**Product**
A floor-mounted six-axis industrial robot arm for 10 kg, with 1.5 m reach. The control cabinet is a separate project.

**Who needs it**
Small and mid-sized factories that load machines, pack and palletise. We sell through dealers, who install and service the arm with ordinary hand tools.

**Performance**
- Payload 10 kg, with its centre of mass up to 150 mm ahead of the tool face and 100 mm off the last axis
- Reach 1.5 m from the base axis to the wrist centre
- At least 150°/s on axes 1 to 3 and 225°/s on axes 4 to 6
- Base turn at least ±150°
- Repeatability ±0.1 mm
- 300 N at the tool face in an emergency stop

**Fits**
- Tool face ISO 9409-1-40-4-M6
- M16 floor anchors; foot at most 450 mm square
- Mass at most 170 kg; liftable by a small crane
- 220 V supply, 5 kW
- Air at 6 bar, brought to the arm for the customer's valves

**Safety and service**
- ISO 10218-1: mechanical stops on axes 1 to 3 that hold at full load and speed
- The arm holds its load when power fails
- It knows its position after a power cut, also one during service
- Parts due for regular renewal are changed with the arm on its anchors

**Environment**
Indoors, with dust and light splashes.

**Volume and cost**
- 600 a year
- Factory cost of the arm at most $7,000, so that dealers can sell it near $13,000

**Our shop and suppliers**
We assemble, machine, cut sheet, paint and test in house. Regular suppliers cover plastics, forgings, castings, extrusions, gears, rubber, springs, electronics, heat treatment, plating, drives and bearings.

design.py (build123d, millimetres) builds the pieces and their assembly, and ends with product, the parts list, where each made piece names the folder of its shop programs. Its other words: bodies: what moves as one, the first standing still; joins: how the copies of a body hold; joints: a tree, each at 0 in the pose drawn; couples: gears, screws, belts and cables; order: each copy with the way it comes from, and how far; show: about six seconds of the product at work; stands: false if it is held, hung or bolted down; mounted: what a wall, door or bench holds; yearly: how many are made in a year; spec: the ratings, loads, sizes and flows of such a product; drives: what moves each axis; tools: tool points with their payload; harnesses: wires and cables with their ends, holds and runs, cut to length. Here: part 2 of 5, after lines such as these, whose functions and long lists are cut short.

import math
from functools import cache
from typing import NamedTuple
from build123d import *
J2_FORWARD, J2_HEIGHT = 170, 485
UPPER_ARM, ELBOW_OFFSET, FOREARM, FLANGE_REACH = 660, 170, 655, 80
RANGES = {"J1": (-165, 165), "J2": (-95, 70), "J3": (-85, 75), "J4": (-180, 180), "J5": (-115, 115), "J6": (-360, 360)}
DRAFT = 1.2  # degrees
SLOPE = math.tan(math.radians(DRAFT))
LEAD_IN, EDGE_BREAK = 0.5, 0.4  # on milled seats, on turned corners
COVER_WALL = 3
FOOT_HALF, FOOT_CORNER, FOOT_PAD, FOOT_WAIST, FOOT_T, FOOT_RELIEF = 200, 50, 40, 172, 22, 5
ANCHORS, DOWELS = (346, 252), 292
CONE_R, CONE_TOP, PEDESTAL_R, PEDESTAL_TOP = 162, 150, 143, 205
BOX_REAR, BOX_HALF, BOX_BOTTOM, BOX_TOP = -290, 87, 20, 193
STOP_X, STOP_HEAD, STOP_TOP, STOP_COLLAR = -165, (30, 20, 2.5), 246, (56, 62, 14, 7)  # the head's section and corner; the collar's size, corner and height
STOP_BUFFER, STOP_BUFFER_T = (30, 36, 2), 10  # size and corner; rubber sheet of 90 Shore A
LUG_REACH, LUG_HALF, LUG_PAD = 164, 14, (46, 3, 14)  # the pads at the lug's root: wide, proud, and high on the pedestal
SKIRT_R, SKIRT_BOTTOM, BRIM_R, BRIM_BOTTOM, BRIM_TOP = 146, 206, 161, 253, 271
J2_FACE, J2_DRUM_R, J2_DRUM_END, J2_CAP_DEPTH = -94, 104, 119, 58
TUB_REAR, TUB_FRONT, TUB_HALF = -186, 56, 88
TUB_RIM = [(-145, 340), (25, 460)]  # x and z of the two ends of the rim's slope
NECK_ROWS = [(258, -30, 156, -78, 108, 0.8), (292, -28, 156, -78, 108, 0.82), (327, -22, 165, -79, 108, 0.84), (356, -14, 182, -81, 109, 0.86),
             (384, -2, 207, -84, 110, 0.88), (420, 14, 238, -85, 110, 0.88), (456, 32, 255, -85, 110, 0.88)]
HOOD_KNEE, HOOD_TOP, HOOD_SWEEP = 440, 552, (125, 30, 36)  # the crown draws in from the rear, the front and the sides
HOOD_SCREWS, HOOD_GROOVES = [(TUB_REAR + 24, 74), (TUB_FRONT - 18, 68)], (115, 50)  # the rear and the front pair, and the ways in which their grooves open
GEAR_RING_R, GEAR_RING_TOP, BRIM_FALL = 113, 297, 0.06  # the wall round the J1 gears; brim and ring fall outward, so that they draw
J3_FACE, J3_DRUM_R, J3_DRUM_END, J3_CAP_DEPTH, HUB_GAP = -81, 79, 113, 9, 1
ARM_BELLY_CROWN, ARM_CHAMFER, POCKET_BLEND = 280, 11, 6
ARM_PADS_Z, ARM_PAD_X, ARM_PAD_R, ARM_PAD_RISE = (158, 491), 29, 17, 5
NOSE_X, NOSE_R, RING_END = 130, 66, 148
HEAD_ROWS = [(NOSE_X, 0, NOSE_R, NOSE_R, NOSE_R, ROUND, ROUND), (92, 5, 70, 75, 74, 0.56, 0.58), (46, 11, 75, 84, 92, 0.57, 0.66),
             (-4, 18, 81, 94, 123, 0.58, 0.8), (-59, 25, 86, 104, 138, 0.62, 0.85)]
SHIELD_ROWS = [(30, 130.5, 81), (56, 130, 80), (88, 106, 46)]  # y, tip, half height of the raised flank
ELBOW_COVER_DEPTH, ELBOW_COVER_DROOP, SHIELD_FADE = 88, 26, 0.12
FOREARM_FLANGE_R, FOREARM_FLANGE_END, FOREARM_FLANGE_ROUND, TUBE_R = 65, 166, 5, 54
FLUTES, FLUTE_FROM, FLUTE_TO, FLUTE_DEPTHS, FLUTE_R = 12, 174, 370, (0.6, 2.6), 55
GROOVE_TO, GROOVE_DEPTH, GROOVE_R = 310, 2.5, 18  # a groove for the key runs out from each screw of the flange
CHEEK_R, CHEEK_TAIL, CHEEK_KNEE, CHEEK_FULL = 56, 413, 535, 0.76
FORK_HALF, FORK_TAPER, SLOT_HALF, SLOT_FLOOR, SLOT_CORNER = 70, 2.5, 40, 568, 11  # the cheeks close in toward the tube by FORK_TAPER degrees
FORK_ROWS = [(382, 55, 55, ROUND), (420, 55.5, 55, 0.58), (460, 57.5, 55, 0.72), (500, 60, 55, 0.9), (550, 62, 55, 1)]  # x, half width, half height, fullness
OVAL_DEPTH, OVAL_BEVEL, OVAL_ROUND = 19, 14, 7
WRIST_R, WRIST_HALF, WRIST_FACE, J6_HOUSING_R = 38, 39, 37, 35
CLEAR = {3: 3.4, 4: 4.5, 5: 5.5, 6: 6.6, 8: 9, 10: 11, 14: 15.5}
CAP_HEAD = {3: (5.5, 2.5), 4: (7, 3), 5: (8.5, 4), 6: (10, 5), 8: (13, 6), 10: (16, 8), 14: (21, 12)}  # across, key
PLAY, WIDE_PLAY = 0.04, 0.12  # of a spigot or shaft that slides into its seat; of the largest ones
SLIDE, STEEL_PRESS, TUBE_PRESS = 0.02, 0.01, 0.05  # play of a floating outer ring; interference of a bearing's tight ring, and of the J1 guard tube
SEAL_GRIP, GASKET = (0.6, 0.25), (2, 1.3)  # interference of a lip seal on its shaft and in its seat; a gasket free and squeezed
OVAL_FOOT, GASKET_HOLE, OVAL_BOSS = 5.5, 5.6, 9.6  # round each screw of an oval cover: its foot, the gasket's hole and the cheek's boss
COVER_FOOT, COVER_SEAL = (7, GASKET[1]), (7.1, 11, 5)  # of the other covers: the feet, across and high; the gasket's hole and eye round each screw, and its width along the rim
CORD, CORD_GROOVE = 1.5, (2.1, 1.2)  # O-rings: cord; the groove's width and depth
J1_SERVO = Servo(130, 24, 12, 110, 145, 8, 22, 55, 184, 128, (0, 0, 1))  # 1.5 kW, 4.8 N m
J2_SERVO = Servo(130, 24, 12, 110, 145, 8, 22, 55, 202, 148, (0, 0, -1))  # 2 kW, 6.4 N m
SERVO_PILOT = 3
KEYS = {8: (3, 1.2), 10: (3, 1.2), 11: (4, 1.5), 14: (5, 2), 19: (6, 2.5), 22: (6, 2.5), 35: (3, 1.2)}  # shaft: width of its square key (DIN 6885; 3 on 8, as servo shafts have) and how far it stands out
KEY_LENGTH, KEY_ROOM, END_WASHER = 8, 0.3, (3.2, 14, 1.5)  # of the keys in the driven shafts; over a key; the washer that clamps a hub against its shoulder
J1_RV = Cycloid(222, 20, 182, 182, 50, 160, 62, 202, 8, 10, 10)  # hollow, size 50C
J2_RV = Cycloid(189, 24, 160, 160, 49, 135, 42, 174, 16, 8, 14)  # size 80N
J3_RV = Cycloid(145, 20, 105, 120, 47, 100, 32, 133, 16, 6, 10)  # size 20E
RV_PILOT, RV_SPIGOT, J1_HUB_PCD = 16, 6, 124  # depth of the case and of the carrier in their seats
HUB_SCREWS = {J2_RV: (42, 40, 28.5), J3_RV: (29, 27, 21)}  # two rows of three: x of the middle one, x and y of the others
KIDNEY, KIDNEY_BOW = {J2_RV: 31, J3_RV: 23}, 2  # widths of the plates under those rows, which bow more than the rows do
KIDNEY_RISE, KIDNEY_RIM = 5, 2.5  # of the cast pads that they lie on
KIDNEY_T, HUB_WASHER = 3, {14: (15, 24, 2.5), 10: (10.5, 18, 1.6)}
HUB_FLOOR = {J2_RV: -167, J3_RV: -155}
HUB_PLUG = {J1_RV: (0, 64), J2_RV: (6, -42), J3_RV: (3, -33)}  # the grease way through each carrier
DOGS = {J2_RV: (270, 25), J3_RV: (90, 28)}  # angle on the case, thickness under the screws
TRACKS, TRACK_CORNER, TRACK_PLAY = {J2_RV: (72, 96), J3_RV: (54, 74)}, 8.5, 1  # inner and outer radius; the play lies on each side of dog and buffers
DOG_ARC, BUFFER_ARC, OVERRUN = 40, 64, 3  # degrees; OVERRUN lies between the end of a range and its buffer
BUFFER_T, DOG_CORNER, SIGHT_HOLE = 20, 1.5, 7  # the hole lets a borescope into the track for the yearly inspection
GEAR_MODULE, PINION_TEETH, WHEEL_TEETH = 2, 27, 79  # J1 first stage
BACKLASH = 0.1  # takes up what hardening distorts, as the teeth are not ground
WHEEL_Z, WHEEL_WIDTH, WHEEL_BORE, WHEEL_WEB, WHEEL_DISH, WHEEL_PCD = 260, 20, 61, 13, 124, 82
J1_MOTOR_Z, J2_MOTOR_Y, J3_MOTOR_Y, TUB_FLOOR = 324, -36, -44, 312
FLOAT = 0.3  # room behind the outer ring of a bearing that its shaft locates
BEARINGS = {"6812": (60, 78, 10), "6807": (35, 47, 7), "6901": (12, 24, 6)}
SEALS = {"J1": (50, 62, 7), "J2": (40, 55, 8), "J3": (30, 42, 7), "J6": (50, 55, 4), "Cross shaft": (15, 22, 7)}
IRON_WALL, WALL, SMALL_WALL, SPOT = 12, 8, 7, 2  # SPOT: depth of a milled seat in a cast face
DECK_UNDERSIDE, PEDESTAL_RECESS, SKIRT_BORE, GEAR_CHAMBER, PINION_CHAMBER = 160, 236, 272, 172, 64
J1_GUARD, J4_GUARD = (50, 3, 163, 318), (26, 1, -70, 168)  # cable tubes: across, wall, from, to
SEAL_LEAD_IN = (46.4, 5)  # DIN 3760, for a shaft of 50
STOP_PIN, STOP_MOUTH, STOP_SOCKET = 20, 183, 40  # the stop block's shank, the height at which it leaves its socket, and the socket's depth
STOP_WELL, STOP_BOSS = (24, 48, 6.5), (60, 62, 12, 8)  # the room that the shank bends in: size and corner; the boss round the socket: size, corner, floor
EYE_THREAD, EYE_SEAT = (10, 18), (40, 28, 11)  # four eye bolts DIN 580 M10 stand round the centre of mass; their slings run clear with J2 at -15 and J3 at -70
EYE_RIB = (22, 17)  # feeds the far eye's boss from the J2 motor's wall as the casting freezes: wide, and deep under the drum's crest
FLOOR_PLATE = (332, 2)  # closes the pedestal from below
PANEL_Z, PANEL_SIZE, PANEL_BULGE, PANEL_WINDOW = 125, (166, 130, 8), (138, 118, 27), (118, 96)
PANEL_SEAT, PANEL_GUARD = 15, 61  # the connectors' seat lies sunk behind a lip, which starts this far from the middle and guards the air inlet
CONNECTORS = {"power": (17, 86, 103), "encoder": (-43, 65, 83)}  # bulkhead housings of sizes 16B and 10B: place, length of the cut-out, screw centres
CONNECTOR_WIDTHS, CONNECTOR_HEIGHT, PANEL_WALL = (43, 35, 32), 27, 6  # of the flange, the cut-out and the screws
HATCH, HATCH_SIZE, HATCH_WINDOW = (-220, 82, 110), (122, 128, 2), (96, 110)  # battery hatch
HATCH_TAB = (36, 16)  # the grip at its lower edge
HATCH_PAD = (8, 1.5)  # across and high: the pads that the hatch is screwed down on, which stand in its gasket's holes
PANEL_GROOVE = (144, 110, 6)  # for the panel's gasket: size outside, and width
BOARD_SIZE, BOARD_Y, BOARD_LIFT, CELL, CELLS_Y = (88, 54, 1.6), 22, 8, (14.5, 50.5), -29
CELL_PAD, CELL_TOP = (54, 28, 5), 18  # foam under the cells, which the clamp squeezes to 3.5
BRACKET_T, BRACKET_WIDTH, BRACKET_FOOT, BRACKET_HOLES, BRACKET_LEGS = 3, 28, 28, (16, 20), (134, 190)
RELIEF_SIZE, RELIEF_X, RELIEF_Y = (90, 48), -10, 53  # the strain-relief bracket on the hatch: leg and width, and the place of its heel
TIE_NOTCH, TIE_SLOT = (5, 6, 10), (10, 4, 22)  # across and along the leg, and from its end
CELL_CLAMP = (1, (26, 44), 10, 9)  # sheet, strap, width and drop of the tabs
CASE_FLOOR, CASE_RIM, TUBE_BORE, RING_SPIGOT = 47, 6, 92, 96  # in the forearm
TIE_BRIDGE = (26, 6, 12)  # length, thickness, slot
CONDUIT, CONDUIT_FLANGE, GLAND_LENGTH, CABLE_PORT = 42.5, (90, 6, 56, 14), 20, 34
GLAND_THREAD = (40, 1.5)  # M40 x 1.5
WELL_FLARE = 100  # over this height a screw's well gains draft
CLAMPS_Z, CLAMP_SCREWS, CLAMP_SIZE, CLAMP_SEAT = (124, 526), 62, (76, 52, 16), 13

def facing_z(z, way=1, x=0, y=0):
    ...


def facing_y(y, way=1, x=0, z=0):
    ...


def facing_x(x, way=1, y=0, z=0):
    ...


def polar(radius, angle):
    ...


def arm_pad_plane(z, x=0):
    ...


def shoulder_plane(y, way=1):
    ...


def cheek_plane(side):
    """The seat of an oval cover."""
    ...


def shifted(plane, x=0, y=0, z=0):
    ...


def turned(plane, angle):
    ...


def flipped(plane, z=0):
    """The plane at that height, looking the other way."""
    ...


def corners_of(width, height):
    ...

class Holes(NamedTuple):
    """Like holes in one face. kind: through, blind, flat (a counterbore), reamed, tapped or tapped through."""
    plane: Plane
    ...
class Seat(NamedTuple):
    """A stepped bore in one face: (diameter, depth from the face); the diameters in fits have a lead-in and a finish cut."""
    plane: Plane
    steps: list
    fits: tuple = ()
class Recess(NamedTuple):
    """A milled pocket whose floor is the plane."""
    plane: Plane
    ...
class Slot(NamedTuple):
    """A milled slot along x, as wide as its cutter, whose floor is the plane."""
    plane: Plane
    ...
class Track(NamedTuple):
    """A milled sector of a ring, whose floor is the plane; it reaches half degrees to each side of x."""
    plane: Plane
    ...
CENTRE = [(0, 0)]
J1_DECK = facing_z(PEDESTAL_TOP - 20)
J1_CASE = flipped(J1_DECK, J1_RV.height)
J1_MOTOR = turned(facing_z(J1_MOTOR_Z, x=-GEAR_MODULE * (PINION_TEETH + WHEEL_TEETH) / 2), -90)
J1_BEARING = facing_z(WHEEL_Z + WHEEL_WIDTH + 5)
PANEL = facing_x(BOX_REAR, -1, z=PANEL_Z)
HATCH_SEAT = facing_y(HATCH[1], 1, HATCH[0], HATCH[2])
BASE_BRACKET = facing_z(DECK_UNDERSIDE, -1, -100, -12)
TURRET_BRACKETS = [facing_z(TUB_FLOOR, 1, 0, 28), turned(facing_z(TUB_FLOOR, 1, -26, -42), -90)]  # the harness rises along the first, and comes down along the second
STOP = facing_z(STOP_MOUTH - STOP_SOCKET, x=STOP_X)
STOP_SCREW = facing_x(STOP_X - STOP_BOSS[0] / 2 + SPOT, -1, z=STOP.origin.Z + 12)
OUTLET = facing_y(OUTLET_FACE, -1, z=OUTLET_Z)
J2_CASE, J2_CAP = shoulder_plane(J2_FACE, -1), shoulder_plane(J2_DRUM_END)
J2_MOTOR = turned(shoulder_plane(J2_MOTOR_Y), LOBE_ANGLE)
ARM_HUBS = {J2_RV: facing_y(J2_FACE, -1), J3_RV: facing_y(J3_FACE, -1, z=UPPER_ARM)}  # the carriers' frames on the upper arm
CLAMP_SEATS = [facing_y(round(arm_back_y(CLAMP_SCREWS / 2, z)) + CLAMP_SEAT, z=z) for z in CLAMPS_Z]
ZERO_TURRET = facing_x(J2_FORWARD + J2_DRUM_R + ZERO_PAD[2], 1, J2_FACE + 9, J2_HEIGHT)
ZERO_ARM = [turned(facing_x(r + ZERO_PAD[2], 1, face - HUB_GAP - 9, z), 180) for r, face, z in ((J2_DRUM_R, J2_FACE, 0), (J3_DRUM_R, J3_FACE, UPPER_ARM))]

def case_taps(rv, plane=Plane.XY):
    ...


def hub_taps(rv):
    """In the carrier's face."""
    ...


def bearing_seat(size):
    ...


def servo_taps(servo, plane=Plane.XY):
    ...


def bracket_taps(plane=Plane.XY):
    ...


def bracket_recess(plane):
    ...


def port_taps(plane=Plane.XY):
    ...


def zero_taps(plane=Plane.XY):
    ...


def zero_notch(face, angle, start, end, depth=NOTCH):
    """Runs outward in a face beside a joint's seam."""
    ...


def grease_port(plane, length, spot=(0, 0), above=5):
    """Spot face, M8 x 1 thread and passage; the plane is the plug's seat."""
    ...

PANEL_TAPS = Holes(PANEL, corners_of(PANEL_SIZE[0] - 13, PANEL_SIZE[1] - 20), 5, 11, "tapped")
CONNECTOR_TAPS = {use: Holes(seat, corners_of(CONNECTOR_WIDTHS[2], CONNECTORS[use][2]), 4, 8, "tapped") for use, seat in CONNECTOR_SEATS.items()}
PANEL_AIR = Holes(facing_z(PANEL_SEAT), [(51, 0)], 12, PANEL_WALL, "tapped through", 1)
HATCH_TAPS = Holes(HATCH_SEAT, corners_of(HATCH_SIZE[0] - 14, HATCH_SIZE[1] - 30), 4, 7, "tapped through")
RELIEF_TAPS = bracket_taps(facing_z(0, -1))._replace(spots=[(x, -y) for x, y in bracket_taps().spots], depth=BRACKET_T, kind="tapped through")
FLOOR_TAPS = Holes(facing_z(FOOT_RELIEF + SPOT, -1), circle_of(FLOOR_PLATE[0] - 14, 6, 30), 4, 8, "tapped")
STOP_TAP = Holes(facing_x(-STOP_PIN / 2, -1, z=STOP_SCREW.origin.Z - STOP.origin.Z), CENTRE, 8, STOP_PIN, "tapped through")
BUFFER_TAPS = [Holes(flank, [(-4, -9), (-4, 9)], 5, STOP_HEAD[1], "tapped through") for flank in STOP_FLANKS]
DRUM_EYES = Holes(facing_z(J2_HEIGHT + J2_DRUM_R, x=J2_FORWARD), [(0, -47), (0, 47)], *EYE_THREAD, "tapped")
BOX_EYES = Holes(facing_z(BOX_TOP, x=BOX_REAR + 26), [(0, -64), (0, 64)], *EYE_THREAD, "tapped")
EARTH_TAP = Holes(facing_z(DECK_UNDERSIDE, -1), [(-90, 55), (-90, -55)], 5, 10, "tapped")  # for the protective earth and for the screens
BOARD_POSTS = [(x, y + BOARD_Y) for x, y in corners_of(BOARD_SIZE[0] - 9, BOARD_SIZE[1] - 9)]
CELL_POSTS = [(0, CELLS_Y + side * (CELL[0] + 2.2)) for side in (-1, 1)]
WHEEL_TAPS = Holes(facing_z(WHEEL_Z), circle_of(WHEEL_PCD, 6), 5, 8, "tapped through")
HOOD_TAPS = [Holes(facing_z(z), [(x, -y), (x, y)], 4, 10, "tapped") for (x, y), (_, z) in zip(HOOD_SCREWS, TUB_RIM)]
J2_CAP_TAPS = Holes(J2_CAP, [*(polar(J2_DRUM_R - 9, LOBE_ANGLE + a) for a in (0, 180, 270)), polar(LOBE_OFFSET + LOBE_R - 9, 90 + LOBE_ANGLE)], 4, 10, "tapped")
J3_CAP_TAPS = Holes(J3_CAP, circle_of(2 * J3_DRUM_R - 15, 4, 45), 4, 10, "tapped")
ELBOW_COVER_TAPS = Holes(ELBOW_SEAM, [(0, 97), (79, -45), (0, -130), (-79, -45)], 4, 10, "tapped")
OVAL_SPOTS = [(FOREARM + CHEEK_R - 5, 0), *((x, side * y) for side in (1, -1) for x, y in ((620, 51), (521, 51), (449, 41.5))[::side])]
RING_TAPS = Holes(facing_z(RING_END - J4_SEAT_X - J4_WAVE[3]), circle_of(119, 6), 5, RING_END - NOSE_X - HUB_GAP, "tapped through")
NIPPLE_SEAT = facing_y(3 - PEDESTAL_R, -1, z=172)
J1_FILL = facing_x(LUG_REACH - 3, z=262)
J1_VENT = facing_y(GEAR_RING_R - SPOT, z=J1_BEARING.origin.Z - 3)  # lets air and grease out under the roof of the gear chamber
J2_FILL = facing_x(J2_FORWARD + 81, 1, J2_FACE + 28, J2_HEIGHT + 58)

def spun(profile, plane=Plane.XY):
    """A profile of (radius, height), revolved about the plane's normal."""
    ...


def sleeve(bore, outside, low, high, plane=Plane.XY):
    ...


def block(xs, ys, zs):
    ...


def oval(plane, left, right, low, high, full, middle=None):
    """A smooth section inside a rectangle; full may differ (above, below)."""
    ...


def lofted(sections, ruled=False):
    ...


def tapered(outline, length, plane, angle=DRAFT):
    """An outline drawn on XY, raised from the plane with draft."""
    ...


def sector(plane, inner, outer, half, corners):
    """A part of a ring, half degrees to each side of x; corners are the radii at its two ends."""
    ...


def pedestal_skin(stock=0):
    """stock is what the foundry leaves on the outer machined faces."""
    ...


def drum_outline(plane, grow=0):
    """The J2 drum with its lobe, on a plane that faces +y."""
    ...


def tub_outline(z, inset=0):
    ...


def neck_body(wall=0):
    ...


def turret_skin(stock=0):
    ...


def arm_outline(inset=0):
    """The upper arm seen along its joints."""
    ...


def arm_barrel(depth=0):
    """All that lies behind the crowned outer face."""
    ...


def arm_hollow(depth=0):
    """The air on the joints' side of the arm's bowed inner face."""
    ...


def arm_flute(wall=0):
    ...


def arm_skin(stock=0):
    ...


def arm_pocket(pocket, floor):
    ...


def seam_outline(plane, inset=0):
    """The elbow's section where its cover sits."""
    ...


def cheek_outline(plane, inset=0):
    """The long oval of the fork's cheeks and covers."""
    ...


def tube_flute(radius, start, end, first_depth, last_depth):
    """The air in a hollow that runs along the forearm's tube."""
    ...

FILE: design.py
@cache
def forearm_skin(stock=0):
    with BuildPart() as skin:
        loft([cheek_outline(facing_y(y, -1), SLOPE * (abs(y) - FORK_HALF)) for y in (-FORK_HALF - 10, 0, FORK_HALF + 10)], ruled=True)
        for side in (-1, 1):
            split(bisect_by=cheek_plane(side).offset(stock), keep=Keep.BOTTOM)
        loft([oval(facing_x(x), -wide, wide, -high, high, full) for x, wide, high, full in FORK_ROWS])
        with BuildPart():  # fluted tube
            start, shoulder, end = RING_END - stock, FOREARM_FLANGE_END, FORK_ROWS[0][0]
            with BuildSketch() as side:
                Polygon((start, 0), (end, 0), (end, TUBE_R), (shoulder, TUBE_R), (shoulder, FOREARM_FLANGE_R), (start, FOREARM_FLANGE_R), align=None)
                fillet(side.vertices().sort_by_distance((shoulder, FOREARM_FLANGE_R))[0], FOREARM_FLANGE_ROUND)
            revolve(axis=Axis.X)
            flute, groove = tube_flute(FLUTE_R, FLUTE_FROM, FLUTE_TO, *FLUTE_DEPTHS), tube_flute(GROOVE_R, FOREARM_FLANGE_END + 2, GROOVE_TO, GROOVE_DEPTH, -0.1)
            add([flute.rotate(Axis.X, (k + 0.5) * 360 / FLUTES) for k in range(FLUTES)], mode=Mode.SUBTRACT)
            add([groove.rotate(Axis.X, k * 360 / len(RING_TAPS.spots)) for k in range(len(RING_TAPS.spots))], mode=Mode.SUBTRACT)
        with BuildSketch(facing_z(0, x=SLOT_FLOOR + stock)):  # the mill rounds the corners of the fork
            RectangleRounded(200, 2 * (SLOT_HALF - stock), SLOT_CORNER, align=(Align.MIN, Align.CENTER))
        extrude(amount=CHEEK_R + 5, both=True, mode=Mode.SUBTRACT)
    return skin.part


@cache
def wrist_skin(stock=0):
    with BuildPart() as skin:
        Cylinder(WRIST_R, 2 * (WRIST_HALF + stock), rotation=(90, 0, 0))
        split(bisect_by=facing_x(WRIST_FACE + stock), keep=Keep.BOTTOM)
        add(sleeve(0, 2 * J6_HOUSING_R, 0, WRIST_FACE + stock, facing_x(0)))
    return skin.part


@cache
def hood_body(wall=0):
    """The J1 hood's outside or, with a wall, the room in it."""
    low, (rear, front, side) = TUB_RIM[0][1], HOOD_SWEEP
    rows = [(z, 0) for z in range(low - 20, HOOD_KNEE, 24)]
    rows += [(HOOD_KNEE + (HOOD_TOP - wall - HOOD_KNEE) * math.sin(t), 1 - math.cos(t)) for t in map(math.radians, range(0, 85, 12))]
    insets = [wall + SLOPE * (z - low) for z, _ in rows]
    return lofted([oval(facing_z(z), TUB_REAR + i + rear * f**1.2, TUB_FRONT - i - front * f**2, i + side * f**2 - TUB_HALF, TUB_HALF - i - side * f**2, 1)
                   for (z, f), i in zip(rows, insets)])


@cache
def j2_cap_body(wall=0):
    with BuildPart() as body:
        extrude(drum_outline(facing_z(-wall), SLOPE * wall - wall), amount=J2_CAP_DEPTH, taper=DRAFT)
        fillet(body.faces().sort_by(Axis.Z)[-1].edges(), 5 - wall)
    return body.part


@cache
def j3_cap_body(wall=0):
    with BuildPart() as body:
        with BuildSketch(facing_z(-wall)):
            Circle(J3_DRUM_R - 1.5 - wall)
        extrude(amount=J3_CAP_DEPTH, taper=2)
        fillet(body.faces().sort_by(Axis.Z)[-1].edges(), 4 - wall)
    return body.part


@cache
def elbow_cover_body(wall=0):
    """A dome, in which the elbow's raised flanks run out."""
    (_, tilt, half, above, below, upper, lower), domes, flanks = HEAD_ROWS[-1], [], []
    corners = [(y - wall, high / math.cos(math.radians(tilt)) - wall - 3) for y, _, high in SHIELD_ROWS[1:]]
    flank = [(x, -y) for x, y in corners] + corners[::-1]
    for t in map(math.radians, range(0, 81, 10)):
        z, f = (ELBOW_COVER_DEPTH - wall + 1) * math.sin(t) - 1, math.cos(t) ** 0.7 - 0.04 * math.sin(t)
        plane, fade = facing_z(z, y=-ELBOW_COVER_DROOP * (1 - f)), f * (1 - SHIELD_FADE * t * t)
        domes.append(oval(plane, (wall - half) * f, (half - wall) * f, (wall - below) * f, (above - wall) * f, (upper, lower)))
        with BuildSketch(shifted(plane, 0, 3 * f)) as section:
            Polygon(*[(side * x * fade, side * y * fade) for side in (1, -1) for x, y in flank], align=None)
        flanks.append(section.sketch.face())
    with BuildPart() as body:
        add([lofted(domes), lofted(flanks[:-1])])
    return body.part


@cache
def oval_cover_body(wall=0):
    rows = [(-wall, wall - 0.05 * wall), (4 - 0.4 * wall, wall + 0.2), (OVAL_DEPTH - wall, OVAL_BEVEL + 0.4 * wall)]
    with BuildPart() as body:
        loft([cheek_outline(facing_z(z), inset) for z, inset in rows], ruled=True)
        fillet(body.faces().sort_by(Axis.Z)[-1].edges(), OVAL_ROUND - wall)
    return body.part


# ================= Machined features =================
def cutters(feature):
    """The metal that a set of holes, a seat, a recess, a slot or a track takes away."""
    if isinstance(feature, Track):
        with BuildPart() as track:
            extrude(sector(*feature[:4], (TRACK_CORNER, TRACK_CORNER)), amount=feature.depth, dir=feature.plane.z_dir)
        return [track.part]
    if isinstance(feature, Slot):
        plane, start, end, width, depth = feature
        with BuildPart() as slot:
            with BuildSketch(plane):
                SlotCenterPoint(((start + end) / 2, 0), (end, 0), width)
            extrude(amount=depth, dir=plane.z_dir)
        return [slot.part]
    if isinstance(feature, Recess):
        with BuildPart() as pocket:
            with BuildSketch(feature.plane):
                RectangleRounded(feature.width, feature.height, feature.corner)
            extrude(amount=feature.depth)
        return [pocket.part]
    if isinstance(feature, Seat):
        profile, top = [(0, 0)], 0
        for d, depth in feature.steps:
            profile += [(d / 2 + LEAD_IN, -top), (d / 2, -top - LEAD_IN)] if d in feature.fits else [(d / 2, -top)]
            profile.append((d / 2, -depth))
            top = depth
        return [spun([*profile, (0, -top)], turned(feature.plane, 37))]
    profile, (drill, bottom) = [(0, 0), (feature.d / 2, 0), (feature.d / 2, -feature.depth)], feature.drill
    if feature.kind in ("tapped", "reamed"):
        profile += [(drill / 2, -feature.depth), (drill / 2, -bottom)]
    point = drill / 2 * math.tan(math.radians(20)) if feature.kind in ("tapped", "reamed", "blind") else 0
    hole = spun([*profile, (0, -bottom - point)])
    return [place * hole for place in feature.places()]


def machine(*features):
    """Cuts the features into the piece that is being built."""
    for feature in features:
        add(cutters(feature), mode=Mode.SUBTRACT)


def all_of(cuts):
    return [feature for features in cuts.values() for feature in features]


def bosses(holes, radius, depth):
    """Cast bosses round tapped holes in a rim."""
    return [place * sleeve(0, 2 * radius, -depth, 10) for place in holes.places()]


def tie_bridge(plane):
    """A cast bridge for a cable tie; the bundle lies under it along the plane's x."""
    length, thickness, slot = TIE_BRIDGE
    with BuildPart() as bridge:
        add(slab(plane, length, thickness, 2, 0, 26))
        add(slab(plane, slot, 3 * thickness, 2, thickness, 2 * thickness + 1), mode=Mode.SUBTRACT)
    return bridge.part


def slab(plane, width, height, corner, low, high):
    return cutters(Recess(plane.offset(low), width, height, corner, high - low))[0]


# ================= Pedestal =================
@cache
def pedestal_room():
    """Open downward and to the connector box."""
    roof = DECK_UNDERSIDE - SPOT
    with BuildPart() as room:
        with BuildSketch(Plane.XZ) as side:
            Polygon((0, -FOOT_RELIEF), (CONE_R - IRON_WALL + 1, -FOOT_RELIEF), (CONE_R - IRON_WALL, FOOT_T), (PEDESTAL_R - IRON_WALL - 1, roof), (0, roof), align=None)
            fillet(side.vertices().group_by(Axis.Y)[-1].sort_by(Axis.X)[-1], 5)
        revolve(axis=Axis.Z)
        inside = facing_x(0, -1, z=(BOX_TOP + FOOT_T) / 2)
        with BuildPart():
            add(slab(inside, 2 * (BOX_HALF - IRON_WALL), BOX_TOP - FOOT_T - 20, 8, 100, -BOX_REAR - 16))
            add(sleeve(0, 2 * PEDESTAL_R, roof, PEDESTAL_TOP), mode=Mode.SUBTRACT)
        add(slab(STOP, *STOP_BOSS[:3], -STOP_BOSS[3], STOP_SOCKET + 5), mode=Mode.SUBTRACT)
        add([slab(shifted(BOX_EYES.plane, -8, 1.1 * y), 40, 36, 10, -EYE_THREAD[1] - 9, 0) for _, y in BOX_EYES.spots], mode=Mode.SUBTRACT)
        add(slab(PANEL, *PANEL_WINDOW, 10, -20, 10))
    return room.part


def pedestal_cuts():
    deck, guard = J1_DECK.origin.Z, J1_GUARD[0]
    underside, feet, mouth = facing_z(DECK_UNDERSIDE, -1), facing_z(0, -1), STOP.offset(STOP_SOCKET)
    return {
        "reducer seat": [Seat(facing_z(PEDESTAL_TOP), [(PEDESTAL_RECESS, PEDESTAL_TOP - deck - RV_SPIGOT), (J1_RV.carrier, PEDESTAL_TOP - deck), (guard, PEDESTAL_TOP - J1_GUARD[2]),
                                                       (guard - 2 * J1_GUARD[1], PEDESTAL_TOP - DECK_UNDERSIDE)], (J1_RV.carrier, guard))],
        "deck underside": [Seat(underside.offset(SPOT), [(244, SPOT)])],
        "carrier screws": [Holes(underside, hub_taps(J1_RV).spots, CLEAR[J1_RV.hub_screw], deck - DECK_UNDERSIDE)],
        "bracket and earth screws": [bracket_taps(BASE_BRACKET), EARTH_TAP],
        "floor plate seat": [Seat(FLOOR_TAPS.plane.offset(SPOT), [(FLOOR_PLATE[0] + 2, SPOT)]), FLOOR_TAPS],
        "anchor holes": [Holes(feet, corners_of(*ANCHORS) + corners_of(*ANCHORS[::-1]), 18, FOOT_T)],  # for M16 anchors
        "dowel holes": [Holes(feet, corners_of(DOWELS, DOWELS), 8, FOOT_T)],
        "stop socket": [Recess(mouth, *STOP_WELL, BOX_TOP + STOP_COLLAR[3] + 1 - STOP_MOUTH), Holes(mouth, CENTRE, STOP_PIN, STOP_SOCKET, "flat")],
        "stop screw": [Holes(STOP_SCREW.offset(SPOT), CENTRE, 15, SPOT, "flat"), Holes(STOP_SCREW, CENTRE, CLEAR[STOP_TAP.d], (STOP_BOSS[0] - STOP_PIN) / 2)],
        "zero notch": [zero_notch(facing_z(PEDESTAL_TOP), 0, PEDESTAL_R - 5, PEDESTAL_R + LUG_PAD[1])],
        "lifting eyes": [BOX_EYES],
        "grease riser": [Holes(J1_DECK, [(0, -HUB_PLUG[J1_RV][1])], 7, deck - NIPPLE_SEAT.origin.Z + 4, "blind")],
        "grease nipple": grease_port(NIPPLE_SEAT, 76),
        "panel screws": [PANEL_TAPS],
        "hatch": [Recess(shifted(HATCH_SEAT, 0, 3), HATCH_SIZE[0] + 2, HATCH_SIZE[1] + 8, 11, 5.5), Recess(HATCH_SEAT.offset(-9), *HATCH_WINDOW, 11, 9), HATCH_TAPS],
    }


def make_pedestal():
    with BuildPart() as pedestal:
        add(pedestal_skin())
        add(pedestal_room(), mode=Mode.SUBTRACT)
        machine(*all_of(pedestal_cuts()))
        add(hatch_step(), mode=Mode.SUBTRACT)
    return pedestal.part


def make_floor_plate():
    with BuildPart() as plate:
        with BuildSketch():
            Circle(FLOOR_PLATE[0] / 2)
            with Locations(*FLOOR_TAPS.spots):
                Circle(CLEAR[4] / 2, mode=Mode.SUBTRACT)
        extrude(amount=FLOOR_PLATE[1])
    return plate.part


def panel_casting(stock=0):
    (width, height, flange), (bulge_width, bulge_height, rise) = PANEL_SIZE, PANEL_BULGE
    with BuildPart() as panel:
        with BuildSketch():
            RectangleRounded(width, height, 6)
        extrude(amount=flange, taper=2)
        with BuildSketch(facing_z(flange)):
            RectangleRounded(bulge_width, bulge_height, 7)
        extrude(amount=rise - flange, taper=2)
        with BuildSketch(Plane.XZ):
            Polygon((-width, PANEL_SEAT + stock), (PANEL_GUARD - stock - 1, PANEL_SEAT + stock), (PANEL_GUARD - stock, rise), (-width, rise), align=None)
        extrude(amount=height, both=True, mode=Mode.SUBTRACT)
        with BuildSketch():
            RectangleRounded(bulge_width - 10, CONNECTORS["power"][1] + 8, 6)
        extrude(amount=PANEL_SEAT - PANEL_WALL, taper=2, mode=Mode.SUBTRACT)
        fillet(panel.edges().filter_by_position(Axis.Z, PANEL_SEAT - PANEL_WALL - 0.1, PANEL_SEAT - PANEL_WALL + 0.1), 3)
    return panel.part


def panel_cuts():
    width, height, rise = PANEL_BULGE
    cuts = {"connector seat": [Recess(facing_z(PANEL_SEAT, x=PANEL_GUARD - width / 2), width, height + 22, 10.5, rise - PANEL_SIZE[2])]}
    cuts |= {f"{use} connector": [Recess(taps.plane.offset(-PANEL_WALL - 1), CONNECTOR_WIDTHS[1], CONNECTORS[use][1], 3.5, PANEL_WALL + 1), taps] for use, taps in CONNECTOR_TAPS.items()}
    return cuts | {"air inlet": [PANEL_AIR], "screw holes": [PANEL_TAPS.clearance(PANEL_SIZE[2]).counterbore(10, 1), PANEL_TAPS.clearance(PANEL_SIZE[2])]}


def panel_ring(height, play=0):
    """The groove in the panel's inner face, or the gasket that lies in it."""
    width, length, across = PANEL_GROOVE
    with BuildPart() as ring:
        with BuildSketch():
            RectangleRounded(width - 2 * play, length - 2 * play, 8)
            RectangleRounded(width - 2 * (across - play), length - 2 * (across - play), 3, mode=Mode.SUBTRACT)
        extrude(amount=height)
    return ring.part


def make_connector_panel():
    with BuildPart() as panel:
        add(panel_casting())
        machine(*all_of(panel_cuts()))
        add(panel_ring(GASKET[1]), mode=Mode.SUBTRACT)
    return panel.part


def make_panel_gasket():
    """Of the oval gaskets' foam; the panel itself seats metal on metal."""
    return panel_ring(GASKET[0], 0.2)


STOP_LENGTH = STOP_TOP - STOP.origin.Z
STOP_SHANK = (STOP_PIN - WIDE_PLAY, 0, STOP_LENGTH - STOP_BUFFER[1])


def make_stop_block():
    """Its soft shank stands free between socket and head. An overrun at full speed bends it by some 30 degrees, at 26 kN or less, with the motor's push not counted, and spares the turret's lug; it is then renewed."""
    with BuildPart() as stop:
        add(turned_piece(([STOP_SHANK[:2] + (STOP_LENGTH,)],)))
        with BuildSketch(facing_z(STOP_SHANK[2])):
            RectangleRounded(*STOP_HEAD)
        extrude(amount=STOP_BUFFER[1])
        machine(STOP_TAP, BUFFER_TAPS[0])
    return stop.part


def make_j1_buffer():
    """Its screws lie outside the lug's path."""
    with BuildPart() as buffer:
        with BuildSketch():
            RectangleRounded(*STOP_BUFFER)
            with Locations(*BUFFER_TAPS[0].spots):
                Circle(CLEAR[5] / 2, mode=Mode.SUBTRACT)
        extrude(amount=STOP_BUFFER_T)
    return buffer.part


def hatch_face():
    with BuildSketch() as face:
        RectangleRounded(*HATCH_SIZE[:2], 10)
        with Locations(*HATCH_TAPS.spots, *[(RELIEF_X + x, RELIEF_Y + y) for x, y in RELIEF_TAPS.spots]):
            Circle(CLEAR[4] / 2, mode=Mode.SUBTRACT)
        with Locations(*BOARD_POSTS, *CELL_POSTS):
            Circle(2.1, mode=Mode.SUBTRACT)
    return face.sketch


def hatch_step():
    """The room for the hatch's gasket, milled round four pads that set its squeeze."""
    with BuildPart() as step:
        add(slab(shifted(HATCH_SEAT, 0, 3), HATCH_SIZE[0] + 2, HATCH_SIZE[1] + 8, 11, -HATCH_PAD[1], 1))
        add([place * sleeve(0, HATCH_PAD[0], -5, 0) for place in HATCH_TAPS.places()], mode=Mode.SUBTRACT)
    return step.part


def make_hatch_gasket():
    """Of the oval gaskets' foam."""
    with BuildPart() as gasket:
        with BuildSketch():
            RectangleRounded(*HATCH_SIZE[:2], 10)
            RectangleRounded(*HATCH_WINDOW, 11, mode=Mode.SUBTRACT)
            with Locations(*HATCH_TAPS.spots):
                Circle(HATCH_PAD[0] / 2 + 0.1, mode=Mode.SUBTRACT)
        extrude(amount=GASKET[0])
    return gasket.part


def make_battery_hatch():
    """Its inner face is z = 0."""
    edge, t = -HATCH_SIZE[1] / 2, HATCH_SIZE[2]
    with BuildPart() as hatch:
        extrude(hatch_face(), amount=-t)
        with BuildSketch(Plane.YZ) as tab:
            Polygon((edge, 0), (edge - 3 * t, 0), (edge - 3 * t, -HATCH_TAB[1]), (edge - 2 * t, -HATCH_TAB[1]), (edge - 2 * t, -t), (edge, -t), align=None)
            fillet(tab.vertices().sort_by_distance((edge - 2 * t, -t))[0], t)
            fillet(tab.vertices().sort_by_distance((edge - 3 * t, 0))[0], 2 * t)
        extrude(amount=HATCH_TAB[0] / 2, both=True)
    return hatch.part


def make_encoder_board():
    """Joins the six encoder cables to the encoder connector and to the backup cells, and their screens to earth."""
    with BuildPart() as board:
        with BuildSketch():
            Rectangle(*BOARD_SIZE[:2])
            with Locations(*[(x, y - BOARD_Y) for x, y in BOARD_POSTS]):
                Circle(1.6, mode=Mode.SUBTRACT)
        extrude(amount=BOARD_SIZE[2])
    return board.part


def make_cell_pad():
    with BuildPart() as pad:
        with BuildSketch():
            RectangleRounded(*CELL_PAD[:2], 3)
        extrude(amount=CELL_PAD[2])
    return pad.part


def make_battery_clamp():
    """A cross of sheet whose two tabs fold down over the cells' ends."""
    t, strap, tab, drop = CELL_CLAMP
    end = CELL[1] / 2 + t
    with BuildPart() as clamp:
        with BuildSketch(Plane.XZ) as section:
            Polygon((-end - t, -drop), (-end, -drop), (-end, 0), (end, 0), (end, -drop), (end + t, -drop), (end + t, t), (-end - t, t), align=None)
            fillet(section.vertices().group_by(Axis.Y)[1], t)
            fillet(section.vertices().group_by(Axis.Y)[-1], 2 * t)
        extrude(amount=tab / 2, both=True)
        with BuildSketch():
            RectangleRounded(*strap, 3)
        extrude(amount=t)
        machine(Holes(facing_z(t), [(x, y - CELLS_Y) for x, y in CELL_POSTS], CLEAR[3], t))
    return clamp.part


def tie_angle(leg, width, slot, holes):
    """An angle whose leg takes cable ties, in its notches and through a slot that far from its end."""
    t = BRACKET_T
    with BuildPart() as bracket:
        with BuildSketch(Plane.YZ) as section:
            Polygon((0, 0), (BRACKET_FOOT, 0), (BRACKET_FOOT, t), (t, t), (t, leg), (0, leg), align=None)
            fillet(section.vertices().sort_by_distance((t, t))[0], t)
            fillet(section.vertices().sort_by_distance((0, 0))[0], 2 * t)
        extrude(amount=width / 2, both=True)
        with Locations(*[(side * width / 2, 0, leg - TIE_NOTCH[2]) for side in (-1, 1)]):
            Box(2 * TIE_NOTCH[0], 3 * t, TIE_NOTCH[1], mode=Mode.SUBTRACT)
        with Locations((0, 0, leg - slot)):
            Box(TIE_SLOT[0], 3 * t, TIE_SLOT[1], mode=Mode.SUBTRACT)
        machine(holes)
    return bracket.part


def cable_bracket(leg):
    return tie_angle(leg, BRACKET_WIDTH, TIE_SLOT[2], bracket_taps().clearance(BRACKET_T))


def make_hatch_bracket():
    """Takes a tie on each side of its slot, so that the opened hatch hangs on the cables' jackets, not on their plugs."""
    return tie_angle(*RELIEF_SIZE, TIE_NOTCH[2], RELIEF_TAPS)


def make_cable_bracket():
    return cable_bracket(BRACKET_LEGS[0])


def make_turret_bracket():
    """Tall, so that the harness twists over the whole height of pedestal and turret."""
    return cable_bracket(BRACKET_LEGS[1])


def j1_guard_section():
    """A foot that is pressed into the pedestal, and the track of the lip seal behind its lead-in."""
    across, wall, start, end = J1_GUARD
    bore, r, tight, foot, length = across / 2 - wall, across / 2, (across + TUBE_PRESS) / 2, J1_DECK.origin.Z - start, end - start
    return [(tight - LEAD_IN, 0), (tight, 2), (tight, foot), (r, foot + 1), (r, length - SEAL_LEAD_IN[1]), (SEAL_LEAD_IN[0] / 2, length),
            (bore + EDGE_BREAK, length), (bore, length - EDGE_BREAK), (bore, EDGE_BREAK), (bore + EDGE_BREAK, 0)]


def make_j1_guard_tube():
    return spun(j1_guard_section())


def make_j4_guard_tube():
    across, wall, start, end = J4_GUARD
    with BuildPart() as tube:
        with BuildSketch():
            Circle(across / 2)
            Circle(across / 2 - wall, mode=Mode.SUBTRACT)
        extrude(amount=end - start)
    return tube.part


# ================= Turret =================
@cache
def turret_room():
    """The J1 motor's tub, the hollow neck and the J2 motor's drum."""
    floor = TUB_FLOOR + SPOT
    with BuildPart() as room:
        add(neck_body(WALL))
        split(bisect_by=facing_z(NECK_ROWS[-1][0] - WALL - SPOT), keep=Keep.BOTTOM)
        extrude(tub_outline(floor - 5, WALL), amount=HOOD_KNEE - BRIM_TOP)
        split(bisect_by=facing_z(BRIM_TOP + SPOT))
        add([sleeve(0, GEAR_CHAMBER + 2 * IRON_WALL, BRIM_TOP, floor, turned(Plane.XY, 180)), block((TUB_REAR, TUB_FRONT), (-BRIM_R, BRIM_R), (BRIM_TOP, floor))], mode=Mode.SUBTRACT)
        add(sleeve(0, 2 * J2_DRUM_R, J2_FACE, J2_MOTOR_Y + SPOT, shoulder_plane(0)), mode=Mode.SUBTRACT)
        add(sleeve(0, 2 * (J2_DRUM_R - WALL) - 1, J2_MOTOR_Y + SPOT, 2 * WALL, shoulder_plane(0)))
        extrude(drum_outline(shoulder_plane(WALL), 1 - WALL), amount=J2_DRUM_END - WALL + 5)
        add(block((TUB_REAR, J1_MOTOR.origin.X + J1_SERVO.frame / 2 + 5), (-TUB_HALF, TUB_HALF), (floor, J1_MOTOR_Z + SPOT)), mode=Mode.SUBTRACT)
        add([*bosses(HOOD_TAPS[0], 7.5, 20), *bosses(HOOD_TAPS[1], 7.5, 20), *bosses(J2_CAP_TAPS, 7, 20)], mode=Mode.SUBTRACT)
        add(DRUM_EYES.places()[1] * spun([(0, -EYE_THREAD[1] - 8), (7, -EYE_THREAD[1] - 8), (20, 0), (0, 0)]), mode=Mode.SUBTRACT)  # the near eye has the motor's wall under it
        with BuildSketch(facing_y(J2_MOTOR_Y, 1, J2_FORWARD, J2_HEIGHT + J2_DRUM_R)):
            RectangleRounded(EYE_RIB[0], 2 * EYE_RIB[1], 6)
        extrude(amount=DRUM_EYES.spots[1][1] - J2_MOTOR_Y, mode=Mode.SUBTRACT)
    return room.part

def ring_step(pilot):
    """The mouth of a bore, widened for an O-ring on the pilot."""
    return pilot + 2 * CORD_GROOVE[0], CORD_GROOVE[1]


def motor_seat(servo, plane, *further, sealed=False):
    """The milled face, pilot bore and threads for a motor, and what lies deeper on its axis."""
    return [Recess(plane, servo.frame + 4 + 6 * (servo.corner < 20), servo.frame + 4 + 6 * (servo.corner < 20), max(servo.corner + 2, 21)),
            Seat(plane, [ring_step(servo.pilot)] * sealed + [(servo.pilot, SERVO_PILOT + 1), *further], (servo.pilot, *(size[1] for size in SEALS.values()))), servo_taps(servo, plane)]


def seal_steps(joint, through):
    shaft, outside, width = SEALS[joint]
    return (outside, SERVO_PILOT + 1 + width + 2), (shaft + 4, through)


def turret_cuts():
    case, bearing = J1_CASE.origin.Z - SKIRT_BOTTOM, J1_BEARING.origin.Z - SKIRT_BOTTOM
    race, race_width = bearing_seat("6812")
    (guard, seal, seal_width), pilot = SEALS["J1"], J1_RV.pilot - PLAY + WIDE_PLAY
    return {
        "J1 reducer seat": [Seat(facing_z(SKIRT_BOTTOM, -1), [(SKIRT_BORE, case), (pilot, case + RV_PILOT + 2), (GEAR_CHAMBER, bearing - 1), (race, bearing + race_width + FLOAT),
                                                              (race - 6, bearing + race_width + 2), (guard + 4, TUB_FLOOR + SPOT - SKIRT_BOTTOM)], (pilot, race)), case_taps(J1_RV, J1_CASE)],
        "J1 motor seat": motor_seat(J1_SERVO, J1_MOTOR, (J1_SERVO.pilot - 6, 28), (PINION_CHAMBER, J1_MOTOR_Z - WHEEL_Z + 5), sealed=True),
        "guard tube seal": [Seat(facing_z(TUB_FLOOR + SPOT), [(seal, SPOT + seal_width)], (seal,))],
        "bracket seats": [feature(plane) for plane in TURRET_BRACKETS for feature in (bracket_recess, bracket_taps)],
        "hood screws": HOOD_TAPS,
        "lifting eyes": [*(Recess(shifted(DRUM_EYES.plane, *spot), *EYE_SEAT) for spot in DRUM_EYES.spots), DRUM_EYES],
        "zero notch": [zero_notch(facing_z(SKIRT_BOTTOM, -1), 0, SKIRT_R - 5, LUG_REACH, 6)],
        "J2 grease port": grease_port(J2_FILL, 62, above=12),
        "J2 reducer seat": [Seat(J2_CASE, [(J2_RV.pilot, RV_PILOT + 1), (J2_RV.pilot - 30, 36)], (J2_RV.pilot,)), case_taps(J2_RV, J2_CASE)],
        "cable outlet": [Seat(OUTLET, [(CABLE_PORT, 46)]), port_taps(OUTLET)],
        "J2 motor seat": motor_seat(J2_SERVO, J2_MOTOR, *seal_steps("J2", 23)),
        "cap screws": [J2_CAP_TAPS],
        "J1 grease outlet": grease_port(J1_VENT, GEAR_RING_R - GEAR_CHAMBER / 2),
        "J1 grease port": grease_port(J1_FILL, 77, above=4),
        "zero block screws": [zero_taps(ZERO_TURRET)],
    }


def make_turret():
    with BuildPart() as turret:
        add(turret_skin())
        add(turret_room(), mode=Mode.SUBTRACT)
        machine(*all_of(turret_cuts()))
    return turret.part


def involute(teeth, module, steps=5):
    """(radius, half the tooth's angle in degrees) from the root to the tip."""
    pitch_r, pressure = teeth * module / 2, math.radians(20)
    base, root, tip = pitch_r * math.cos(pressure), pitch_r - 1.25 * module, pitch_r + module
    at_base = (math.pi * module / 2 - BACKLASH) / (2 * pitch_r) + math.tan(pressure) - pressure
    radii = [root + (tip - root) * k / steps for k in range(steps + 1)]
    rolls = [math.acos(min(base / r, 1)) for r in radii]
    return [(r, math.degrees(at_base - math.tan(a) + a)) for r, a in zip(radii, rolls)]


def spur_outline(teeth):
    flank, step = involute(teeth, GEAR_MODULE), 360 / teeth
    (root, at_root), (tip, at_tip) = flank[0], flank[-1]
    with BuildLine() as tooth:
        Spline(*[polar(r, -a) for r, a in flank])
        CenterArc((0, 0), tip, -at_tip, 2 * at_tip)
        Spline(*[polar(r, a) for r, a in flank[::-1]])
        CenterArc((0, 0), root, at_root, step - 2 * at_root)
    with BuildSketch() as outline:
        make_face([edge.rotate(Axis.Z, k * step) for k in range(teeth) for edge in tooth.edges()])
    return outline.sketch


def stepped(outside, inside=()):
    """A turned section from two lists of (diameter, from, to), rising in z, with a lead-in on each outer corner."""
    points = [(d / 2, z) for d, *ends in outside for z in ends]
    points += [(d / 2, z) for d, *ends in inside for z in ends][::-1] or [(0, outside[-1][2]), (0, outside[0][1])]
    section = []
    for before, here, after in zip(points[-1:] + points, points, points[1:] + points[:1]):
        come, go = Vector(here) - Vector(before), Vector(after) - Vector(here)
        if here[0] and come.cross(go).Z > 0 and min(come.length, go.length) > 3 * EDGE_BREAK:
            section += [tuple(Vector(here) - come.normalized() * EDGE_BREAK)[:2], tuple(Vector(here) + go.normalized() * EDGE_BREAK)[:2]]
        else:
            section.append(here)
    return section


def turned_piece(steps, *features):
    with BuildPart() as piece:
        with BuildSketch(Plane.XZ.rotated((0, 0, 100))):
            Polygon(*stepped(*steps), align=None)
        revolve(axis=Axis.Z)
        machine(*features)
    return piece.part


# The pinion's frame is the motor's: the shaft's shoulder stops it, and a screw in the shaft's end holds it
PINION_FACE = (WHEEL_Z - 1 - J1_MOTOR_Z, WHEEL_Z + WHEEL_WIDTH + 1 - J1_MOTOR_Z)
PINION_STEPS = ([(GEAR_MODULE * (PINION_TEETH + 2), *PINION_FACE), (40, PINION_FACE[1], -SERVO_PILOT - 2)],
                [(32, PINION_FACE[0], -J1_SERVO.reach - 1), (J1_SERVO.shaft, -J1_SERVO.reach - 1, -SERVO_PILOT - 2)])
WHEEL_STEPS = ([(GEAR_MODULE * (WHEEL_TEETH + 2), 0, WHEEL_WIDTH)], [(WHEEL_BORE, 0, WHEEL_WEB), (WHEEL_DISH, WHEEL_WEB, WHEEL_WIDTH)])
SPACER_LENGTH = J1_BEARING.origin.Z - WHEEL_Z - WHEEL_WEB
SPACER_STEPS = ([(BEARINGS["6812"][0] + 5, 0, SPACER_LENGTH)], [(BEARINGS["6812"][0] + 0.2, 0, SPACER_LENGTH)])


def tooth_gaps(teeth, low, high):
    with BuildPart() as gaps:
        with BuildSketch(facing_z(low)):
            Circle(GEAR_MODULE * (teeth / 2 + 2))
            add(spur_outline(teeth), mode=Mode.SUBTRACT)
        extrude(amount=high - low)
    return gaps.part


def keyway_depth(shaft):
    return shaft / 2 + KEYS[shaft][1] + KEY_ROOM


def keyway(shaft, low, high):
    return block((0, keyway_depth(shaft)), (-KEYS[shaft][0] / 2, KEYS[shaft][0] / 2), (low, high))


def keyseat(shaft, z, length=KEY_LENGTH):
    """The room of a round-ended key in the +x side of a shaft along z."""
    width, rise = KEYS[shaft]
    return Slot(turned(facing_x(shaft / 2 + rise - width, z=z), 90), (width - length) / 2, (length - width) / 2, width, width)


def make_j1_pinion():
    with BuildPart() as pinion:
        add(turned_piece(PINION_STEPS))
        add([tooth_gaps(PINION_TEETH, *PINION_FACE), keyway(J1_SERVO.shaft, PINION_FACE[0], 0)], mode=Mode.SUBTRACT)
    return pinion.part


def make_j1_centre_gear():
    with BuildPart() as wheel:
        add(turned_piece(WHEEL_STEPS, WHEEL_TAPS.clearance(WHEEL_WEB)))
        add(tooth_gaps(WHEEL_TEETH, 0, WHEEL_WIDTH), mode=Mode.SUBTRACT)
    return wheel.part


def make_bearing_spacer():
    return turned_piece(SPACER_STEPS)


CONDUIT_FLANGE_STEPS = ([(CONDUIT_FLANGE[0], 0, CONDUIT_FLANGE[1]), (CONDUIT_FLANGE[2], CONDUIT_FLANGE[1], CONDUIT_FLANGE[3])], [(GLAND_THREAD[0] - GLAND_THREAD[1], 0, CONDUIT_FLANGE[3])])
GLAND_TAP = Holes(facing_z(CONDUIT_FLANGE[3]), CENTRE, GLAND_THREAD[0], CONDUIT_FLANGE[3], "tapped through", GLAND_THREAD[1])


def make_conduit_flange():
    return turned_piece(CONDUIT_FLANGE_STEPS, port_taps().clearance(CONDUIT_FLANGE[1]), GLAND_TAP)


# ================= Moulded covers =================
class Cover(NamedTuple):
    """A shell with a well at each screw; screws are (x, y, z of the rim, the way the well opens or None)."""
    body: object
    screws: list
    screw: int
    depth: float
    below: object
    corner: float = 0  # rounds the wells' floors, and where they meet the shell inside and outside
    foot: tuple = ()  # across and high, under each well


def wells(cover, wall=0):
    """The room over each screw's head or, with a wall, the plastic round it."""
    solids = []
    for x, y, z, way in cover.screws:
        with BuildPart() as well:
            for height in (-2 * wall, *range(WELL_FLARE, cover.depth, WELL_FLARE), cover.depth):
                radius = CAP_HEAD[cover.screw][0] / 2 + max(0.6, cover.corner + 0.1) + wall * 0.8 + SLOPE * (height + max(0, height - WELL_FLARE) / 2)
                with BuildSketch(facing_z(z + COVER_WALL + height, 1, x, y)):
                    if way is None:
                        Circle(radius)
                    else:
                        with Locations(polar(15, way)):
                            SlotCenterToCenter(30, 2 * radius, rotation=way)
            loft()
            if cover.corner and not wall:
                fillet(well.faces().sort_by(Axis.Z)[0].edges(), cover.corner)
        solids.append(well.part)
    return solids


def cover_outside(cover):
    with BuildPart() as outside:
        add(cover.body())
        add(wells(cover), mode=Mode.SUBTRACT)
        if cover.corner:
            fillet(outside.edges(Select.NEW), cover.corner)
    return outside.part


def cover_inside(cover):
    with BuildPart() as inside:
        add(cover.body(COVER_WALL))
        if cover.corner:  # the rounds run out at the rim
            add(cover.below(), mode=Mode.SUBTRACT)
        add(wells(cover, COVER_WALL), mode=Mode.SUBTRACT)
        if cover.corner:
            fillet(inside.edges(Select.NEW).filter_by(lambda edge: edge.bounding_box().size.Z > 1), cover.corner)
    return inside.part


def cover_pins(cover):
    return [sleeve(0, CLEAR[cover.screw], -1, COVER_WALL, facing_z(z, 1, x, y)) for x, y, z, _ in cover.screws]


def cover_feet(cover):
    """The screws tighten on these rings, which pass through the gasket and set its squeeze."""
    return [sleeve(CLEAR[cover.screw], cover.foot[0], -cover.foot[1], 0, facing_z(z, 1, x, y)) for x, y, z, _ in cover.screws if cover.foot]


def moulded_cover(cover):
    with BuildPart() as shell:
        add(cover_outside(cover))
        add(cover.below(), mode=Mode.SUBTRACT)
        add(cover_inside(cover), mode=Mode.SUBTRACT)
        add(cover_pins(cover), mode=Mode.SUBTRACT)
        if cover.foot:
            add(cover_feet(cover))
    return shell.part


def below_flat():
    return block((-300, 800), (-300, 300), (-60, 0))


def below_rim():
    (_, low), (_, high) = TUB_RIM
    with BuildPart() as below:
        with BuildSketch(Plane.XZ):
            Polygon((-300, low - 60), (200, low - 60), (200, high), *TUB_RIM[::-1], (-300, low), align=None)
        extrude(amount=200, both=True)
    return below.part


HOOD = Cover(hood_body, [(x, y, taps.plane.origin.Z, math.copysign(way, y)) for taps, way in zip(HOOD_TAPS, HOOD_GROOVES) for x, y in taps.spots], 4, 200, below_rim, COVER_WALL / 2, foot=COVER_FOOT)
J2_COVER = Cover(j2_cap_body, [(x, y, 0, None) for x, y in J2_CAP_TAPS.spots], 4, J2_CAP_DEPTH, below_flat, foot=COVER_FOOT)
J3_COVER = Cover(j3_cap_body, [(x, y, 0, math.degrees(math.atan2(y, x))) for x, y in J3_CAP_TAPS.spots], 4, J3_CAP_DEPTH, below_flat, foot=COVER_FOOT)
ELBOW_COVER = Cover(elbow_cover_body, [(x, y, 0, way) for (x, y), way in zip(ELBOW_COVER_TAPS.spots, (90, 0, 270, 180))], 4, ELBOW_COVER_DEPTH, below_flat, foot=COVER_FOOT)
OVAL_COVER = Cover(oval_cover_body, [(x, y, 0, way) for (x, y), way in zip(OVAL_SPOTS, (0, 90, 90, 112, 248, 270, 270))], 3, OVAL_DEPTH, below_flat, foot=(OVAL_FOOT, GASKET[1]))


def make_j1_hood():
    return moulded_cover(HOOD)


def make_j2_cap():
    return moulded_cover(J2_COVER)


def make_j3_cap():
    return moulded_cover(J3_COVER)


def make_elbow_cover():
    return moulded_cover(ELBOW_COVER)


def make_oval_cover():
    return moulded_cover(OVAL_COVER)


def make_oval_gasket():
    """Closed-cell NBR foam, ASTM D1056 2B1, soft enough for the plastic cover to squeeze all round. Keeps splashes out of a belt case, and passes inside the screws."""
    with BuildPart() as gasket:
        with BuildSketch():
            add(cheek_outline(Plane.XY))
            add(cheek_outline(Plane.XY, CASE_RIM), mode=Mode.SUBTRACT)
            with Locations(*OVAL_SPOTS):
                Circle(OVAL_BOSS / 2)
                Circle(GASKET_HOLE / 2, mode=Mode.SUBTRACT)
        extrude(amount=GASKET[0])
    return gasket.part


def rim_gasket(outside, inside, cover):
    """Of the oval gaskets' foam, with an eye round the foot at each screw."""
    hole, eye, _ = COVER_SEAL
    with BuildPart() as gasket:
        with BuildSketch():
            add(outside)
            add(inside, mode=Mode.SUBTRACT)
            with Locations(*[(x, y) for x, y, *_ in cover.screws]):
                Circle(eye / 2)
                Circle(hole / 2, mode=Mode.SUBTRACT)
        extrude(amount=GASKET[0])
    return gasket.part


def make_j2_gasket():
    return rim_gasket(drum_outline(Plane.XY), drum_outline(Plane.XY, -COVER_SEAL[2]), J2_COVER)


def make_j3_gasket():
    return rim_gasket(Circle(J3_DRUM_R - 1.5), Circle(J3_DRUM_R - 1.5 - COVER_SEAL[2]), J3_COVER)


def elbow_rim(inset=0):
    """The elbow cover's outline at its seam, with the raised flanks."""
    corners = [(y - inset, high / math.cos(math.radians(HEAD_ROWS[-1][1])) - inset - 3) for y, _, high in SHIELD_ROWS[1:]]
    flank = [(x, -y) for x, y in corners] + corners[::-1]
    with BuildSketch() as rim:
        add(seam_outline(Plane.XY, inset))
        Polygon(*[(side * x, side * y + 3) for side in (1, -1) for x, y in flank], align=None)
    return rim.sketch


def make_elbow_gasket():
    return rim_gasket(elbow_rim(), elbow_rim(COVER_SEAL[2]), ELBOW_COVER)


def make_hood_gasket():
    """Cut flat from the same foam; drawn as it lies bent over the rim's slope, where the hood squeezes it more."""
    hole, eye, width = COVER_SEAL
    with BuildPart() as gasket:
        add(hood_body())
        add(below_rim(), mode=Mode.SUBTRACT)
        add(Pos(0, 0, GASKET[0]) * below_rim(), mode=Mode.INTERSECT)
        add(hood_body(width), mode=Mode.SUBTRACT)
        add([sleeve(0, eye, 0, GASKET[0], facing_z(z, 1, x, y)) for x, y, z, _ in HOOD.screws])
        add([sleeve(0, hole, -1, GASKET[0] + 1, facing_z(z, 1, x, y)) for x, y, z, _ in HOOD.screws], mode=Mode.SUBTRACT)
    return gasket.part


# ================= Upper arm =================
@cache
def arm_room():
    """The cable channel from pocket to pocket."""
    with BuildPart() as room:
        extrude(arm_outline(WALL), amount=300, dir=(0, -1, 0))
        add(arm_barrel(WALL), mode=Mode.INTERSECT)
        chamfer(room.faces().sort_by(Axis.Y)[0].edges(), ARM_CHAMFER - 4)
        add(arm_hollow(WALL), mode=Mode.SUBTRACT)
        add(block((-150, 150), (-300, 0), (45, UPPER_ARM - 45)), mode=Mode.INTERSECT)
        for (rv, hub), radius in zip(ARM_HUBS.items(), (J2_DRUM_R, J3_DRUM_R + 3)):
            add(sleeve(0, 2 * radius, -20, hub.origin.Y - HUB_FLOOR[rv] + SPOT, hub), mode=Mode.SUBTRACT)
        add(arm_flute(WALL - 1), mode=Mode.SUBTRACT)
        for seat in CLAMP_SEATS:
            add([sleeve(0, 16, -CLAMP_SEAT, 0, shifted(seat, side * CLAMP_SCREWS / 2)) for side in (-1, 1)], mode=Mode.SUBTRACT)
        for pocket, rv in enumerate(ARM_HUBS):
            add(arm_pocket(pocket, HUB_FLOOR[rv] - SPOT))
            add([tapered(kidney_outline(rv, KIDNEY_RIM + 1), KIDNEY_RISE + SPOT, turned(hub_floor(rv), turn), 12) for turn in (0, 180)], mode=Mode.SUBTRACT)
    return room.part


def hub_floor(rv):
    """The floor of a pocket, where the grease plug sits."""
    return ARM_HUBS[rv].offset(ARM_HUBS[rv].origin.Y - HUB_FLOOR[rv])


def kidney_outline(rv, rim=0):
    middle, x, y = HUB_SCREWS[rv]
    with BuildSketch() as outline:
        SlotArc(Edge.make_three_point_arc((x - KIDNEY_BOW / 2, -y), (middle + KIDNEY_BOW / 2, 0), (x - KIDNEY_BOW / 2, y)), KIDNEY[rv] + 2 * rim)
    return outline.sketch


def stop_track(rv):
    """The groove in a hub that the dog runs in; at J2 the hub turns and the dog stands still, at J3 it is the other way round."""
    (low, high), sense = (RANGES["J2"], -1) if rv is J2_RV else (RANGES["J3"], 1)
    half, floor = (high - low + DOG_ARC) / 2 + OVERRUN + BUFFER_ARC, dog_height(rv) + TRACK_PLAY
    return Track(flipped(turned(ARM_HUBS[rv], DOGS[rv][0] + sense * (low + high) / 2), rv.flange + floor), *TRACKS[rv], half, floor - rv.screw)


def sight_hole(rv):
    floor = stop_track(rv).plane.origin
    return Holes(facing_y(floor.Y, z=floor.Z), [(TRACKS[rv][0] + (SIGHT_HOLE + 1) / 2, 0)], SIGHT_HOLE, floor.Y - HUB_FLOOR[rv] + SPOT + POCKET_BLEND)


def buffer_seats(rv):
    """Each buffer lies with its round end against an end of the track."""
    track = stop_track(rv)
    return [turned(plane, track.half - BUFFER_ARC / 2) for plane in (track.plane, flipped(track.plane, BUFFER_T))]


def clamp_holes(seat):
    return Holes(flipped(seat, -CLAMP_SEAT - 3), [(side * CLAMP_SCREWS / 2, 0) for side in (-1, 1)], CLEAR[5], CLAMP_SEAT + 3)


def arm_cuts():
    cuts = {}
    for joint, (rv, hub) in zip(("J2", "J3"), ARM_HUBS.items()):
        floor, face, width = hub_floor(rv), rv.height - HUB_GAP, KIDNEY[rv] + 2 * KIDNEY_RIM + 6
        web = hub.origin.Y - HUB_FLOOR[rv] - rv.height
        cuts[f"{joint} hub"] = [Seat(flipped(hub, HUB_GAP), [(rv.across + 4, rv.flange + rv.screw + 1), (rv.nose + 4, face - RV_SPIGOT), (rv.carrier, face)], (rv.carrier,)),
                                Holes(flipped(hub, rv.height), hub_taps(rv).spots, CLEAR[rv.hub_screw], web + KIDNEY_RISE + SPOT)]
        cuts[f"{joint} stop track"] = [stop_track(rv), sight_hole(rv)]
        cuts[f"{joint} plate seats"] = [Recess(shifted(floor, side * (HUB_SCREWS[rv][0] - 1), 0, KIDNEY_RISE), width, width + 2 * HUB_SCREWS[rv][2], width / 2 - 0.5) for side in (-1, 1)]
        cuts[f"{joint} grease drain"] = grease_port(floor, web + 1, HUB_PLUG[rv], SPOT + 1)
    cuts["clamp screws"] = [feature for seat in CLAMP_SEATS for feature in (clamp_holes(seat).counterbore(10, 9), clamp_holes(seat))]
    cuts["user threads"] = [Holes(arm_pad_plane(z), [(-ARM_PAD_X, 0), (ARM_PAD_X, 0)], 6, 7, "tapped") for z in ARM_PADS_Z]
    cuts["zero block screws"] = [zero_taps(plane) for plane in ZERO_ARM]
    return cuts


def make_upper_arm():
    with BuildPart() as arm:
        add(arm_skin())
        add(arm_room(), mode=Mode.SUBTRACT)
        machine(*all_of(arm_cuts()))
    return arm.part


def kidney_plate(rv):
    """Spreads the load of three hub screws on the aluminium."""
    with BuildPart() as plate:
        with BuildSketch():
            add(kidney_outline(rv))
            with Locations(*hub_taps(rv).spots[:3]):
                Circle(CLEAR[rv.hub_screw] / 2, mode=Mode.SUBTRACT)
        extrude(amount=KIDNEY_T)
    return plate.part


def make_j2_kidney_plate():
    return kidney_plate(J2_RV)


def make_j3_kidney_plate():
    return kidney_plate(J3_RV)


def dog_taps(rv):
    """The two screws of the case that hold the dog down, in its own frame."""
    taps = case_taps(rv)
    return taps._replace(spots=[taps.spots[-1], taps.spots[0]])


def dog_dowel(rv, plane):
    """The hole for one half of the dowel, which takes the blow in place of the screws."""
    return Holes(plane, [(rv.pcd / 2, 0)], rv.screw, 2 * rv.screw + 1, "reamed")


def dog_foot(rv):
    """The height of the dog's narrow part, beside the nose of the case."""
    return rv.height - RV_SPIGOT - rv.flange


def dog_height(rv):
    return dog_foot(rv) + BUFFER_T
